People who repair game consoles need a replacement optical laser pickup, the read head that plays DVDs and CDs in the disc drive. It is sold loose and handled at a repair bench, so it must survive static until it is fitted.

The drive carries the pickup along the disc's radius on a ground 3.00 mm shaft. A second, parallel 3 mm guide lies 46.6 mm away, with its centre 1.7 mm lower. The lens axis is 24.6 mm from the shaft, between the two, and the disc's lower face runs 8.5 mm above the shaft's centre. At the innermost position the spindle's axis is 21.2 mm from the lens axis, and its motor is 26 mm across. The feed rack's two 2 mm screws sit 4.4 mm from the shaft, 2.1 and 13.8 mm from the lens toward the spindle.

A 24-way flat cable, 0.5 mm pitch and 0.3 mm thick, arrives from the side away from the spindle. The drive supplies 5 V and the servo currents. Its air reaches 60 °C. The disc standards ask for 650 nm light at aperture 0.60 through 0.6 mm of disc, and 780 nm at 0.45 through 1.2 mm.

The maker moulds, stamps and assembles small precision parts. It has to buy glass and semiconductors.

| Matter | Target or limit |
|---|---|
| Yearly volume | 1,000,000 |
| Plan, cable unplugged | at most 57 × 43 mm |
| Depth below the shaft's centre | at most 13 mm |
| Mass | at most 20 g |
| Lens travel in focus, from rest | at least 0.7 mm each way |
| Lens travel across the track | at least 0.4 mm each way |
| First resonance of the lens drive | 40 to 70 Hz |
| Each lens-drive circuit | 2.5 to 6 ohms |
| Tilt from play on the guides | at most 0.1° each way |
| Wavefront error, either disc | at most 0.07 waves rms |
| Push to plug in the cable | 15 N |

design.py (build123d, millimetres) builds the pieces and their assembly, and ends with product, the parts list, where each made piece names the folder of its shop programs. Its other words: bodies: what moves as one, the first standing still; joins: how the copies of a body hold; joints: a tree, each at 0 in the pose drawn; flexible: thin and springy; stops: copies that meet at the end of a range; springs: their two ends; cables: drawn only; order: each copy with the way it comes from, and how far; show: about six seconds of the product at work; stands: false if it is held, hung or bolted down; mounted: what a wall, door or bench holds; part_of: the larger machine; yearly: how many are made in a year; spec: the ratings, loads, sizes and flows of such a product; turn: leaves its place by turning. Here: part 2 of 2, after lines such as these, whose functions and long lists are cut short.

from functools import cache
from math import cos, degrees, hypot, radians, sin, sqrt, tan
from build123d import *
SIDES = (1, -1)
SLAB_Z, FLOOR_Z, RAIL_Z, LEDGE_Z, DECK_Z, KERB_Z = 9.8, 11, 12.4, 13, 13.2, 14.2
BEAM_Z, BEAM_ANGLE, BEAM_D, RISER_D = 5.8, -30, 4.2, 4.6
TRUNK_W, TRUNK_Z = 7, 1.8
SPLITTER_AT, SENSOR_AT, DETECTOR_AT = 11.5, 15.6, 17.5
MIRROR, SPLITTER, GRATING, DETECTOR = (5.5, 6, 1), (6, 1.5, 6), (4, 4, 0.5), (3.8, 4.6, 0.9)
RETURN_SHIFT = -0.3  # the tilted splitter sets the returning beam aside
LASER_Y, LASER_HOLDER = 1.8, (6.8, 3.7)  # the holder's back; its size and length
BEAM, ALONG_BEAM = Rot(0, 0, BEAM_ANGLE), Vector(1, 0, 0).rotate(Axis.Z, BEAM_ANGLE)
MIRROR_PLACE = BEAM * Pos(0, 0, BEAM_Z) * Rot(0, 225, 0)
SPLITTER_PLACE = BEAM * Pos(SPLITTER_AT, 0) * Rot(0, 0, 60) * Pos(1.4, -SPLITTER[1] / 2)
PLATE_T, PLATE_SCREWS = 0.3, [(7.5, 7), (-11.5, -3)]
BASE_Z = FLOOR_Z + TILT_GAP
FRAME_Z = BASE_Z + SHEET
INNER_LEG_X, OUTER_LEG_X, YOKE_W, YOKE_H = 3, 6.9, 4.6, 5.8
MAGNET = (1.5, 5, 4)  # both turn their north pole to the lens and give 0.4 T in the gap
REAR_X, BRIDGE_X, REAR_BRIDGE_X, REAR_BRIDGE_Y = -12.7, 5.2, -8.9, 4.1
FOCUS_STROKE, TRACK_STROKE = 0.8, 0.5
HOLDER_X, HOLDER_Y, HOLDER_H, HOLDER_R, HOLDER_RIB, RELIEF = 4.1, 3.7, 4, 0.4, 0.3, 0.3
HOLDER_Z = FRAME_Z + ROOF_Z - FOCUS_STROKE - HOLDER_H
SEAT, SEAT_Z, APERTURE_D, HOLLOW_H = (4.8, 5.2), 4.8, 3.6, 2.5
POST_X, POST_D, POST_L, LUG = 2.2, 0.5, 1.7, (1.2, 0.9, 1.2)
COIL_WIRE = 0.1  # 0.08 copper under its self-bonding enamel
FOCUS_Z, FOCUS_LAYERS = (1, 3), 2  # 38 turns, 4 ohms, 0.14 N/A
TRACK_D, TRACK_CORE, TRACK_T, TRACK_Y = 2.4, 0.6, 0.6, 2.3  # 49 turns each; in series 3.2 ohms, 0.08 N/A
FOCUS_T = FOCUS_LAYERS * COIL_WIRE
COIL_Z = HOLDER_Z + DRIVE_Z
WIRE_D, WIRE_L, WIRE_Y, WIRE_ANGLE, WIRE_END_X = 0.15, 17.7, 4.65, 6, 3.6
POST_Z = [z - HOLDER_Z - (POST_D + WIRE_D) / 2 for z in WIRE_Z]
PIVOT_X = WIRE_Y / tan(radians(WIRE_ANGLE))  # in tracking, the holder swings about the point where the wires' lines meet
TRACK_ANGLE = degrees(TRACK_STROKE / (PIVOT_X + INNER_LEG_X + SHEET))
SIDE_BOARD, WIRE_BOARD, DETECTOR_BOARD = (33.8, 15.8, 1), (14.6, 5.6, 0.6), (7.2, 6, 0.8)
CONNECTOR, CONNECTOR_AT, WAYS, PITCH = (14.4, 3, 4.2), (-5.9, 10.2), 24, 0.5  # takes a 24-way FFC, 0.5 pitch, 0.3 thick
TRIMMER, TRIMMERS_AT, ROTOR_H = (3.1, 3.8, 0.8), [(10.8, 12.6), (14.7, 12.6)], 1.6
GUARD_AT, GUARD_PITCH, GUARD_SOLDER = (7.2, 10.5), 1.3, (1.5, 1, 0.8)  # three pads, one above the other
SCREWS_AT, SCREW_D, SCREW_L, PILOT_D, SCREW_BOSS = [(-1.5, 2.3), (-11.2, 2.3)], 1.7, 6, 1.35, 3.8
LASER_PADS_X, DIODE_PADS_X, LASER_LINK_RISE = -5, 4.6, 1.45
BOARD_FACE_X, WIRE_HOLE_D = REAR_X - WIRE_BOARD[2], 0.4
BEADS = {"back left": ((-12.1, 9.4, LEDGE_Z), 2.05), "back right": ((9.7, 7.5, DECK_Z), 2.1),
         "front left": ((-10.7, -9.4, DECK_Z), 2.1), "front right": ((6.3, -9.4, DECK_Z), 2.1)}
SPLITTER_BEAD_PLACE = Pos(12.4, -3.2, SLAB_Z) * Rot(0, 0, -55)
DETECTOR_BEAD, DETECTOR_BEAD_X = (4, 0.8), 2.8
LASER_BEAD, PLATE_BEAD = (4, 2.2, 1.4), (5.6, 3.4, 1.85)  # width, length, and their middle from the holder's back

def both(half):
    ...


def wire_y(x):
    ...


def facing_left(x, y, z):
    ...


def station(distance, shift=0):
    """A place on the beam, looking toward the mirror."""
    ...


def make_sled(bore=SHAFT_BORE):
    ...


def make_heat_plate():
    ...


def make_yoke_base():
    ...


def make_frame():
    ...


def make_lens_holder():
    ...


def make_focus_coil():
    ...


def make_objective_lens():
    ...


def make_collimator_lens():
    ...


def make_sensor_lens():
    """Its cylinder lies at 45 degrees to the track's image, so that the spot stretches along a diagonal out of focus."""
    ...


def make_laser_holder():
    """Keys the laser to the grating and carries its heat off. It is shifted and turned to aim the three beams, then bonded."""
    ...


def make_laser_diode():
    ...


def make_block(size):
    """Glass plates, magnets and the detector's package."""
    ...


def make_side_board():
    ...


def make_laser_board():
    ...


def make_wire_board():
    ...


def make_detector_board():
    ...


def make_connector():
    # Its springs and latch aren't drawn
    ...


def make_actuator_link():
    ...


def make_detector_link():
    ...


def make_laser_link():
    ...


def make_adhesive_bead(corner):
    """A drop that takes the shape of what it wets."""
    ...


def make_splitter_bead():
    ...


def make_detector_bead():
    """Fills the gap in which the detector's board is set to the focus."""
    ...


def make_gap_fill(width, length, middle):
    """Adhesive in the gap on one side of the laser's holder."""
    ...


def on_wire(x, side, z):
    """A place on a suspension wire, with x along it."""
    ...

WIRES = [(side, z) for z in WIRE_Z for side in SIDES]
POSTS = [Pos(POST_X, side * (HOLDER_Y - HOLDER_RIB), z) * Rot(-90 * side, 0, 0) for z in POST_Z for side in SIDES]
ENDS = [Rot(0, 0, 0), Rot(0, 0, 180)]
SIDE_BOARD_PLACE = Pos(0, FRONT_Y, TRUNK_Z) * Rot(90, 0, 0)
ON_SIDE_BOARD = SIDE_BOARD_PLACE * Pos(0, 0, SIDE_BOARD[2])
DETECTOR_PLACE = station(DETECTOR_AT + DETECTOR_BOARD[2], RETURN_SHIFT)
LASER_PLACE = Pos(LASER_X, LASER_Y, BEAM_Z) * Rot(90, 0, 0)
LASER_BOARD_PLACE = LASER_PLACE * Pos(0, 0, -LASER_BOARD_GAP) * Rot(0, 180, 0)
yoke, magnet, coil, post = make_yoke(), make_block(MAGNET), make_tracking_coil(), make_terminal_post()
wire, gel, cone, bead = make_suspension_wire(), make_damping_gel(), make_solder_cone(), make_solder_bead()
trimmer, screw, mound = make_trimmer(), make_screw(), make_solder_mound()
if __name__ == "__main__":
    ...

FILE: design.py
    dab, fill = make_detector_bead(), make_gap_fill(*LASER_BEAD)
    assembly = Compound(children=[
        Pos(0, 0, 0) * make_sled(),  # Sled-1
        Pos(0, 0, BASE_Z) * make_yoke_base(),  # Yoke base-1
        *[end * Pos(0, 0, FRAME_Z) * yoke for end in ENDS],  # Yoke

        *[end * Pos(OUTER_LEG_X - MAGNET[0] / 2, 0, COIL_Z - MAGNET[2] / 2) * magnet for end in ENDS],  # Magnet
        Pos(0, 0, FRAME_Z) * make_frame(),  # Actuator frame-1
        Pos(0, 0, HOLDER_Z) * make_lens_holder(),  # Lens holder-1
        Pos(0, 0, HOLDER_Z + SEAT_Z) * make_objective_lens(),  # Objective lens-1
        Pos(0, 0, HOLDER_Z + FOCUS_Z[0]) * make_focus_coil(),  # Focus coil-1
        *[end * facing_left(-HOLDER_X - FOCUS_T, side * TRACK_Y, COIL_Z) * coil for end in ENDS for side in SIDES],  # Tracking coil
        *[Pos(0, 0, HOLDER_Z) * place * post for place in POSTS],  # Terminal post
        *[on_wire(WIRE_END_X, *at) * Rot(0, -90, 0) * wire for at in WIRES],  # Suspension wire
        *[on_wire(POST_X, *at) * bead for at in WIRES],  # Solder bead
        *[facing_left(BOARD_FACE_X, side * wire_y(BOARD_FACE_X - 0.35), z) * cone for side, z in WIRES],  # Solder cone
        *[Pos(0, 0, z) * Rot(90 - 90 * side, 0, 0) * gel for side, z in WIRES],  # Damping gel
        facing_left(REAR_X, 0, COIL_Z) * make_wire_board(),  # Wire board-1
        Pos(BEADS["back left"][0]) * make_adhesive_bead("back left"),  # Adhesive back left-1
        Pos(BEADS["back right"][0]) * make_adhesive_bead("back right"),  # Adhesive back right-1
        Pos(BEADS["front left"][0]) * make_adhesive_bead("front left"),  # Adhesive front left-1
        Pos(BEADS["front right"][0]) * make_adhesive_bead("front right"),  # Adhesive front right-1
        MIRROR_PLACE * make_block(MIRROR),  # Fold mirror-1
        Pos(0, 0, SLAB_Z) * make_collimator_lens(),  # Collimator lens-1
        SPLITTER_PLACE * Pos(0, 0, SLAB_Z - SPLITTER[2]) * make_block(SPLITTER),  # Beam splitter-1
        SPLITTER_BEAD_PLACE * make_splitter_bead(),  # Adhesive at splitter-1
        station(SENSOR_AT, RETURN_SHIFT) * make_sensor_lens(),  # Sensor lens-1
        LASER_PLACE * make_laser_holder(),  # Laser holder-1
        LASER_PLACE * Pos(0, 0, LASER_HOLDER[1]) * make_block(GRATING),  # Grating-1
        LASER_PLACE * make_laser_diode(),  # Laser diode-1
        LASER_BOARD_PLACE * make_laser_board(),  # Laser board-1
        *[LASER_PLACE * end * fill for end in ENDS],  # Adhesive at laser

        LASER_PLACE * Rot(0, 0, -90) * make_gap_fill(*PLATE_BEAD),  # Adhesive at plate-1
        Pos(0, 0, TRUNK_Z - PLATE_T) * make_heat_plate(),  # Heat plate-1
        *[Pos(*at, TRUNK_Z - PLATE_T) * Rot(180, 0, 0) * screw for at in PLATE_SCREWS],  # Plate screw
        DETECTOR_PLACE * make_detector_board(),  # Detector board-1
        DETECTOR_PLACE * Pos(0, 0, DETECTOR_BOARD[2]) * make_block(DETECTOR),
        *[DETECTOR_PLACE * Pos(side * DETECTOR_BEAD_X, 0, DETECTOR_BOARD[2]) * dab for side in SIDES],  # Adhesive at detector
        SIDE_BOARD_PLACE * make_side_board(),  # Side board-1
        ON_SIDE_BOARD * Pos(CONNECTOR_AT) * make_connector(),  # Connector-1
        *[ON_SIDE_BOARD * Pos(at) * trimmer for at in TRIMMERS_AT],  # Trimmer
        *[ON_SIDE_BOARD * Pos(GUARD_AT) * Pos(0, k * GUARD_PITCH) * mound for k in (-1, 0, 1)],  # Solder mound
        *[ON_SIDE_BOARD * Pos(at) * screw for at in SCREWS_AT],  # Board screw
        Pos(0, 0, COIL_Z) * make_actuator_link(),  # Actuator link-1
        Pos(0, 0, BEAM_Z) * make_detector_link(),  # Detector link-1
        Pos(0, 0, BEAM_Z + LASER_LINK_RISE) * make_laser_link(),  # Laser link-1
    ])


def copies(name, count):
    return [f"{name}-{k + 1}" for k in range(count)]


def put(names, way, travel=12):
    return {"put": [names] if isinstance(names, str) else names, "from": list(way), "travel": travel}


def formed(names, how="poured"):
    return {"put": names, "in_place": how}


def coil_tail(*points):
    ways = [Vector(b) - Vector(a) for a, b in zip(points[:1] + points[:-1], points[1:] + points[-1:])]
    return {"d": COIL_WIRE, "finish": "copper", "through": [["lens", point, way.normalized()] for point, way in zip(points, ways)]}


UP, DOWN, FRONT, BACK, LEFT, RIGHT = (0, 0, 1), (0, 0, -1), (0, -1, 0), (0, 1, 0), (-1, 0, 0), (1, 0, 0)
# The upper posts feed the focus coil, the lower ones the four tracking coils in series, with their inner legs pushing the same way
TAIL_X, TAIL_Y, TAIL_Z = HOLDER_X + FOCUS_T + TRACK_T / 2, TRACK_Y + TRACK_D / 2, COIL_Z - TRACK_D / 2
COIL_TAILS = [coil_tail((-TAIL_X, TRACK_Y - TRACK_D / 2, COIL_Z), (-TAIL_X, TRACK_D / 2 - TRACK_Y, COIL_Z))]
for side in SIDES:
    skin, wrap = side * (HOLDER_Y + FOCUS_T + COIL_WIRE / 2), side * (HOLDER_Y + 0.4)
    COIL_TAILS += [
        coil_tail((POST_X, wrap, HOLDER_Z + POST_Z[0] - POST_D / 2), (POST_X, wrap, COIL_Z + 0.5), (POST_X, skin, COIL_Z + 0.2)),
        coil_tail((POST_X, wrap, HOLDER_Z + POST_Z[1] + POST_D / 2), (3.2, wrap, TAIL_Z + 0.3), (HOLDER_X, wrap, TAIL_Z + 0.3),
                  (TAIL_X, side * 3.1, TAIL_Z + 0.3)),
        coil_tail((TAIL_X, side * TAIL_Y, COIL_Z), *[(x, skin, COIL_Z) for x in (HOLDER_X, 3, -3, -HOLDER_X)], (-TAIL_X, side * TAIL_Y, COIL_Z))]
CORNER_BEADS = [f"Adhesive {corner}-1" for corner in BEADS]
DETECTOR_BEADS, LASER_BEADS = copies("Adhesive at detector", 2), copies("Adhesive at laser", 2)
ADHESIVE = {"bought": "UV-curing epoxy resin, dispensed", "material": "epoxy resin", "finish": "#959998 plastic"}
SOLDER = {"bought": "solder SAC305", "material": "tin", "finish": "tin"}

product = {
    "name": "DVD/CD optical pickup",
    "yearly": 1000000,
    "pieces": {
        "Sled": {"folder": "sled", "material": "PPS-GF40", "finish": "#232426 plastic"},
        "Yoke base": {"folder": "yoke_base", "material": "steel DC01", "finish": "#86827c matt nickel"},
        "Yoke": {"folder": "yoke", "material": "steel DC01", "finish": "nickel"},
        "Actuator frame": {"folder": "frame", "material": "PPS-GF40", "finish": "#857f78 plastic"},
        "Lens holder": {"folder": "lens_holder", "material": "PPS-GF40", "finish": "#1b1b1e plastic"},
        "Objective lens": {"folder": "objective_lens", "material": "acrylic", "finish": "clear"},
        "Collimator lens": {"folder": "collimator_lens", "material": "acrylic", "finish": "clear"},
        "Sensor lens": {"folder": "sensor_lens", "material": "acrylic", "finish": "clear"},
        "Focus coil": {"folder": "focus_coil", "material": "copper", "finish": "copper"},
        "Tracking coil": {"folder": "tracking_coil", "material": "copper", "finish": "copper"},
        "Terminal post": {"folder": "terminal_post", "material": "phosphor bronze", "finish": "tin"},
        "Suspension wire": {"folder": "suspension_wire", "material": "phosphor bronze", "finish": "tin", "flexible": True},
        "Laser holder": {"folder": "laser_holder", "material": "zinc", "finish": "#33363b matt zinc"},
        "Heat plate": {"folder": "heat_plate", "material": "brass C260", "finish": "brass"},
        "Laser board": {"folder": "laser_board", "material": "FR4", "finish": "#4f9a6c plastic"},
        "Side board": {"folder": "side_board", "material": "FR4", "finish": "#cdb070 plastic"},
        "Wire board": {"folder": "wire_board", "material": "FR4", "finish": "#4f9a6c plastic"},
        "Detector board": {"folder": "detector_board", "material": "FR4", "finish": "#4f9a6c plastic"},
        "Magnet": {"bought": "NdFeB block magnet N48 5 x 4 x 1.5", "material": "NdFeB", "finish": "nickel", "grams": 0.23},
        "Fold mirror": {"bought": "dielectric mirror 5.5 x 6 x 1", "material": "glass", "finish": "#16304a coating"},
        "Beam splitter": {"bought": "50:50 plate beam splitter 6 x 6 x 1.5", "material": "glass", "finish": "#38222e coating"},
        "Grating": {"bought": "glass diffraction grating 4 x 4 x 0.5", "material": "glass", "finish": "clear"},
        # Both pulse by themselves, so that light coming back from the disc makes no noise and no modulator is needed
        "Laser diode": {"bought": "self-pulsating laser diode 650/780 nm 7 mW, 2.3 V 40 mA, case to 75 C, TO-56, with monitor diode",
                        "finish": "brass", "grams": 0.3},
        # The detector's cells and the grating's lines are ordered turned to suit the beam's angle
        "Photodetector": {"bought": "DVD/CD photodetector IC 5 V, clear 10-pad package", "finish": "clear", "grams": 0.02},
        "Connector": {"bought": "FFC connector 24-way 0.5 mm, vertical, surface mount", "finish": "#f6f2dc plastic", "grams": 0.3},
        "Trimmer": {"bought": "3 mm cermet chip trimmer 3.3 kohm", "material": "ceramic", "finish": "steel", "grams": 0.04},
        "Board screw": {"bought": "TAPPING 1.7x6"},
        "Plate screw": {"bought": "TAPPING 1.7x6"},
        "Actuator link": {"bought": "flat flexible jumper cable 4-way 0.5 mm, same-side contacts", "material": "PET", "finish": "#6f8f68 plastic", "flexible": True},
        "Detector link": {"bought": "flat flexible jumper cable 10-way 0.5 mm, 25 long, same-side contacts",
                          "material": "PET", "finish": "#c08a2e plastic", "flexible": True},
        "Laser link": {"bought": "flat flexible jumper cable 4-way 0.5 mm, 35 long, opposite-side contacts",
                       "material": "PET", "finish": "#c08a2e plastic", "flexible": True},
        "Adhesive at plate": {"bought": "heat-conducting silicone adhesive 3 W/mK, dispensed", "material": "silicone", "finish": "#d8d8d4 plastic"},
        "Damping gel": {"bought": "silicone damping gel, dispensed", "material": "silicone", "finish": "#b4b2aa plastic"},
        "Solder bead": SOLDER,
        "Solder cone": SOLDER,
        "Solder mound": SOLDER,
        **{f"Adhesive {corner}": ADHESIVE for corner in BEADS},
        "Adhesive at detector": ADHESIVE,
        "Adhesive at laser": ADHESIVE,
        "Adhesive at splitter": {**ADHESIVE, "finish": "#565554 plastic"},
    },
    "bodies": {
        "sled": ["Sled-1"],
        "lens": ["Lens holder-1", "Objective lens-1", "Focus coil-1", *copies("Tracking coil", 4), *copies("Terminal post", 4),
                 *copies("Solder bead", 4)],
    },
    "joins": [
        *[[yoke, "Yoke base-1", "weld"] for yoke in copies("Yoke", 2)],  # laser spots through the base, on a gauge that spaces the inner legs
        *[[f"Magnet-{k}", f"Yoke-{k}", "glue"] for k in (1, 2)],
        # More glue runs through the bridges' holes onto yokes and magnets; it isn't drawn
        *[["Actuator frame-1", other, "glue"] for other in ("Yoke base-1", "Wire board-1")],
        ["Objective lens-1", "Lens holder-1", "glue"],
        ["Focus coil-1", "Lens holder-1", "glue"],
        *[[coil, "Focus coil-1", "glue"] for coil in copies("Tracking coil", 4)],
        *[["Lens holder-1", post, "overmould"] for post in copies("Terminal post", 4)],
        *[[f"Solder bead-{k}", f"Terminal post-{k}", "solder"] for k in range(1, 5)],
        *[[f"Solder cone-{k}", other, "solder"] for k in range(1, 5) for other in ("Wire board-1", f"Suspension wire-{k}")],
        *[[bead, other, "glue"] for bead in CORNER_BEADS for other in ("Sled-1", "Actuator frame-1", "Yoke base-1")],
        *[[f"{name}-1", "Sled-1", "glue"] for name in ("Fold mirror", "Collimator lens", "Beam splitter", "Adhesive at splitter", "Sensor lens")],
        *[[bead, other, "glue"] for bead in LASER_BEADS for other in ("Sled-1", "Laser holder-1")],
        *[[bead, other, "glue"] for bead in DETECTOR_BEADS for other in ("Sled-1", "Detector board-1")],
        ["Adhesive at splitter-1", "Beam splitter-1", "glue"],
        *[["Adhesive at plate-1", other, "glue"] for other in ("Laser holder-1", "Heat plate-1")],  # it stays soft, and doesn't move the laser
        *[[part, "Laser holder-1", "glue"] for part in ("Laser diode-1", "Grating-1")],
        *[[part, "Side board-1", "solder"] for part in ["Connector-1", "Actuator link-1", "Detector link-1", "Laser link-1",
                                                        *copies("Solder mound", 3), *copies("Trimmer", 2)]],
        *[[part, "Laser board-1", "solder"] for part in ("Laser diode-1", "Laser link-1")],
        *[[part, "Detector board-1", "solder"] for part in ("Photodetector-1", "Detector link-1")],
        ["Actuator link-1", "Wire board-1", "solder"],
    ],
    "joints": [
        {"name": "lens", "type": "turn-slide", "on": "sled", "moves": "lens", "at": [PIVOT_X, 0, COIL_Z], "axis": UP,
         "range": {"slide": both(FOCUS_STROKE), "turn": both(TRACK_ANGLE)}},
    ],
    "stops": [
        {"joint": "lens.slide", "at": FOCUS_STROKE, "between": ["Lens holder-1", "Actuator frame-1"]},
        {"joint": "lens.slide", "at": -FOCUS_STROKE, "between": ["Lens holder-1", "Yoke base-1"]},
        *[{"joint": "lens.turn", "at": end, "between": ["Lens holder-1", "Yoke-2"]} for end in both(TRACK_ANGLE)],
    ],
    # Each wire is soldered to the wire board and to a post; together they give 39 N/m, and 50 Hz with the 0.39 g that they carry
    "springs": [{"copy": name, "from": ["sled", on_wire(BOARD_FACE_X, *at).position], "to": ["lens", on_wire(POST_X, *at).position]}
                for name, at in zip(copies("Suspension wire", 4), WIRES)],
    "cables": COIL_TAILS,
    "order": [
        {"group": "bobbin", "steps": [
            {"put": ["Lens holder-1"]},
            # The posts aren't pushed in: the slides bring them into the mould from these sides
            put(["Terminal post-1", "Terminal post-3"], BACK),
            put(["Terminal post-2", "Terminal post-4"], FRONT),
            formed(["Focus coil-1"], "wound"),
            put(["Tracking coil-1", "Tracking coil-2"], LEFT),
            put(["Tracking coil-3", "Tracking coil-4"], RIGHT),
            put(["Solder bead-1", "Solder bead-3"], BACK),  # paste that is melted once the wires lie in it; drawn as set
            put(["Solder bead-2", "Solder bead-4"], FRONT)]},
        {"group": "actuator", "steps": [
            {"put": ["Yoke base-1"]},
            put(copies("Yoke", 2), UP),
            put(copies("Magnet", 2), UP),
            put("@bobbin", UP),
            put("Actuator frame-1", UP),
            put("Wire board-1", LEFT),
            *[put(name, Vector(LEFT).rotate(Axis.Z, -side * WIRE_ANGLE), 20) for name, (side, z) in zip(copies("Suspension wire", 4), WIRES)],
            put(copies("Solder cone", 4), LEFT),  # melted on while a jig centres the holder; drawn as set
            formed(copies("Damping gel", 4)),
            put("Objective lens-1", UP)]},  # after the heat and flux of soldering
        {"group": "laser", "steps": [{"put": ["Laser holder-1"]}, put("Laser diode-1", BACK), put("Grating-1", FRONT), put("Laser board-1", BACK)]},
        {"group": "detector", "steps": [{"put": ["Detector board-1"]}, put("Photodetector-1", -ALONG_BEAM)]},
        # Both links are soldered at both ends flat on the bench, and bent to their loops afterwards
        {"group": "harness", "steps": [
            {"put": ["Side board-1"]},
            put(["Connector-1", *copies("Trimmer", 2), *copies("Solder mound", 3)], FRONT),
            put(["Detector link-1", "Laser link-1"], BACK),
            put("@detector", DOWN),
            put("@laser", DOWN)]},
        {"put": ["Sled-1"]},
        put(["Fold mirror-1", "Beam splitter-1", "Sensor lens-1"], DOWN),
        put("Collimator lens-1", UP),
        formed(["Adhesive at splitter-1"]),
        put("@actuator", UP),
        {"put": ["@harness"], "path": [[0, -0.2, 0], [0, 0, -20]]},  # up past the gate's stub, then back onto its seat
        put(copies("Board screw", 2), FRONT),
        put("Actuator link-1", LEFT),
        # With the laser lit, a jig aims it, tilts the actuator and shifts the detector, and holds each until its glue has cured
        formed(LASER_BEADS),
        formed(CORNER_BEADS),
        formed(DETECTOR_BEADS),
        formed(["Adhesive at plate-1"]),
        put("Heat plate-1", DOWN),
        put(copies("Plate screw", 2), DOWN),
    ],
    "show": [
        {"light": True, "seconds": 0.5},
        {"move": {"lens.slide": -FOCUS_STROKE}, "seconds": 0.8},
        {"move": {"lens.slide": FOCUS_STROKE}, "seconds": 1.4},
        {"move": {"lens.slide": 0}, "seconds": 0.8},
        {"move": {"lens.turn": TRACK_ANGLE}, "seconds": 0.7},
        {"move": {"lens.turn": -TRACK_ANGLE}, "seconds": 1.1},
        {"move": {"lens.turn": 0}, "seconds": 0.7},
    ],
    "part_of": "DVD drive",
    "stands": False,
    "mounted": ["Sled-1"],
    "spec": {"size": [51, 38, None], "grams": 16, "volts": 5, "watts": 0.3,
             "loads": [{"on": "Connector-1", "newtons": 15, "way": BACK}]},  # pushing the flat cable in
}
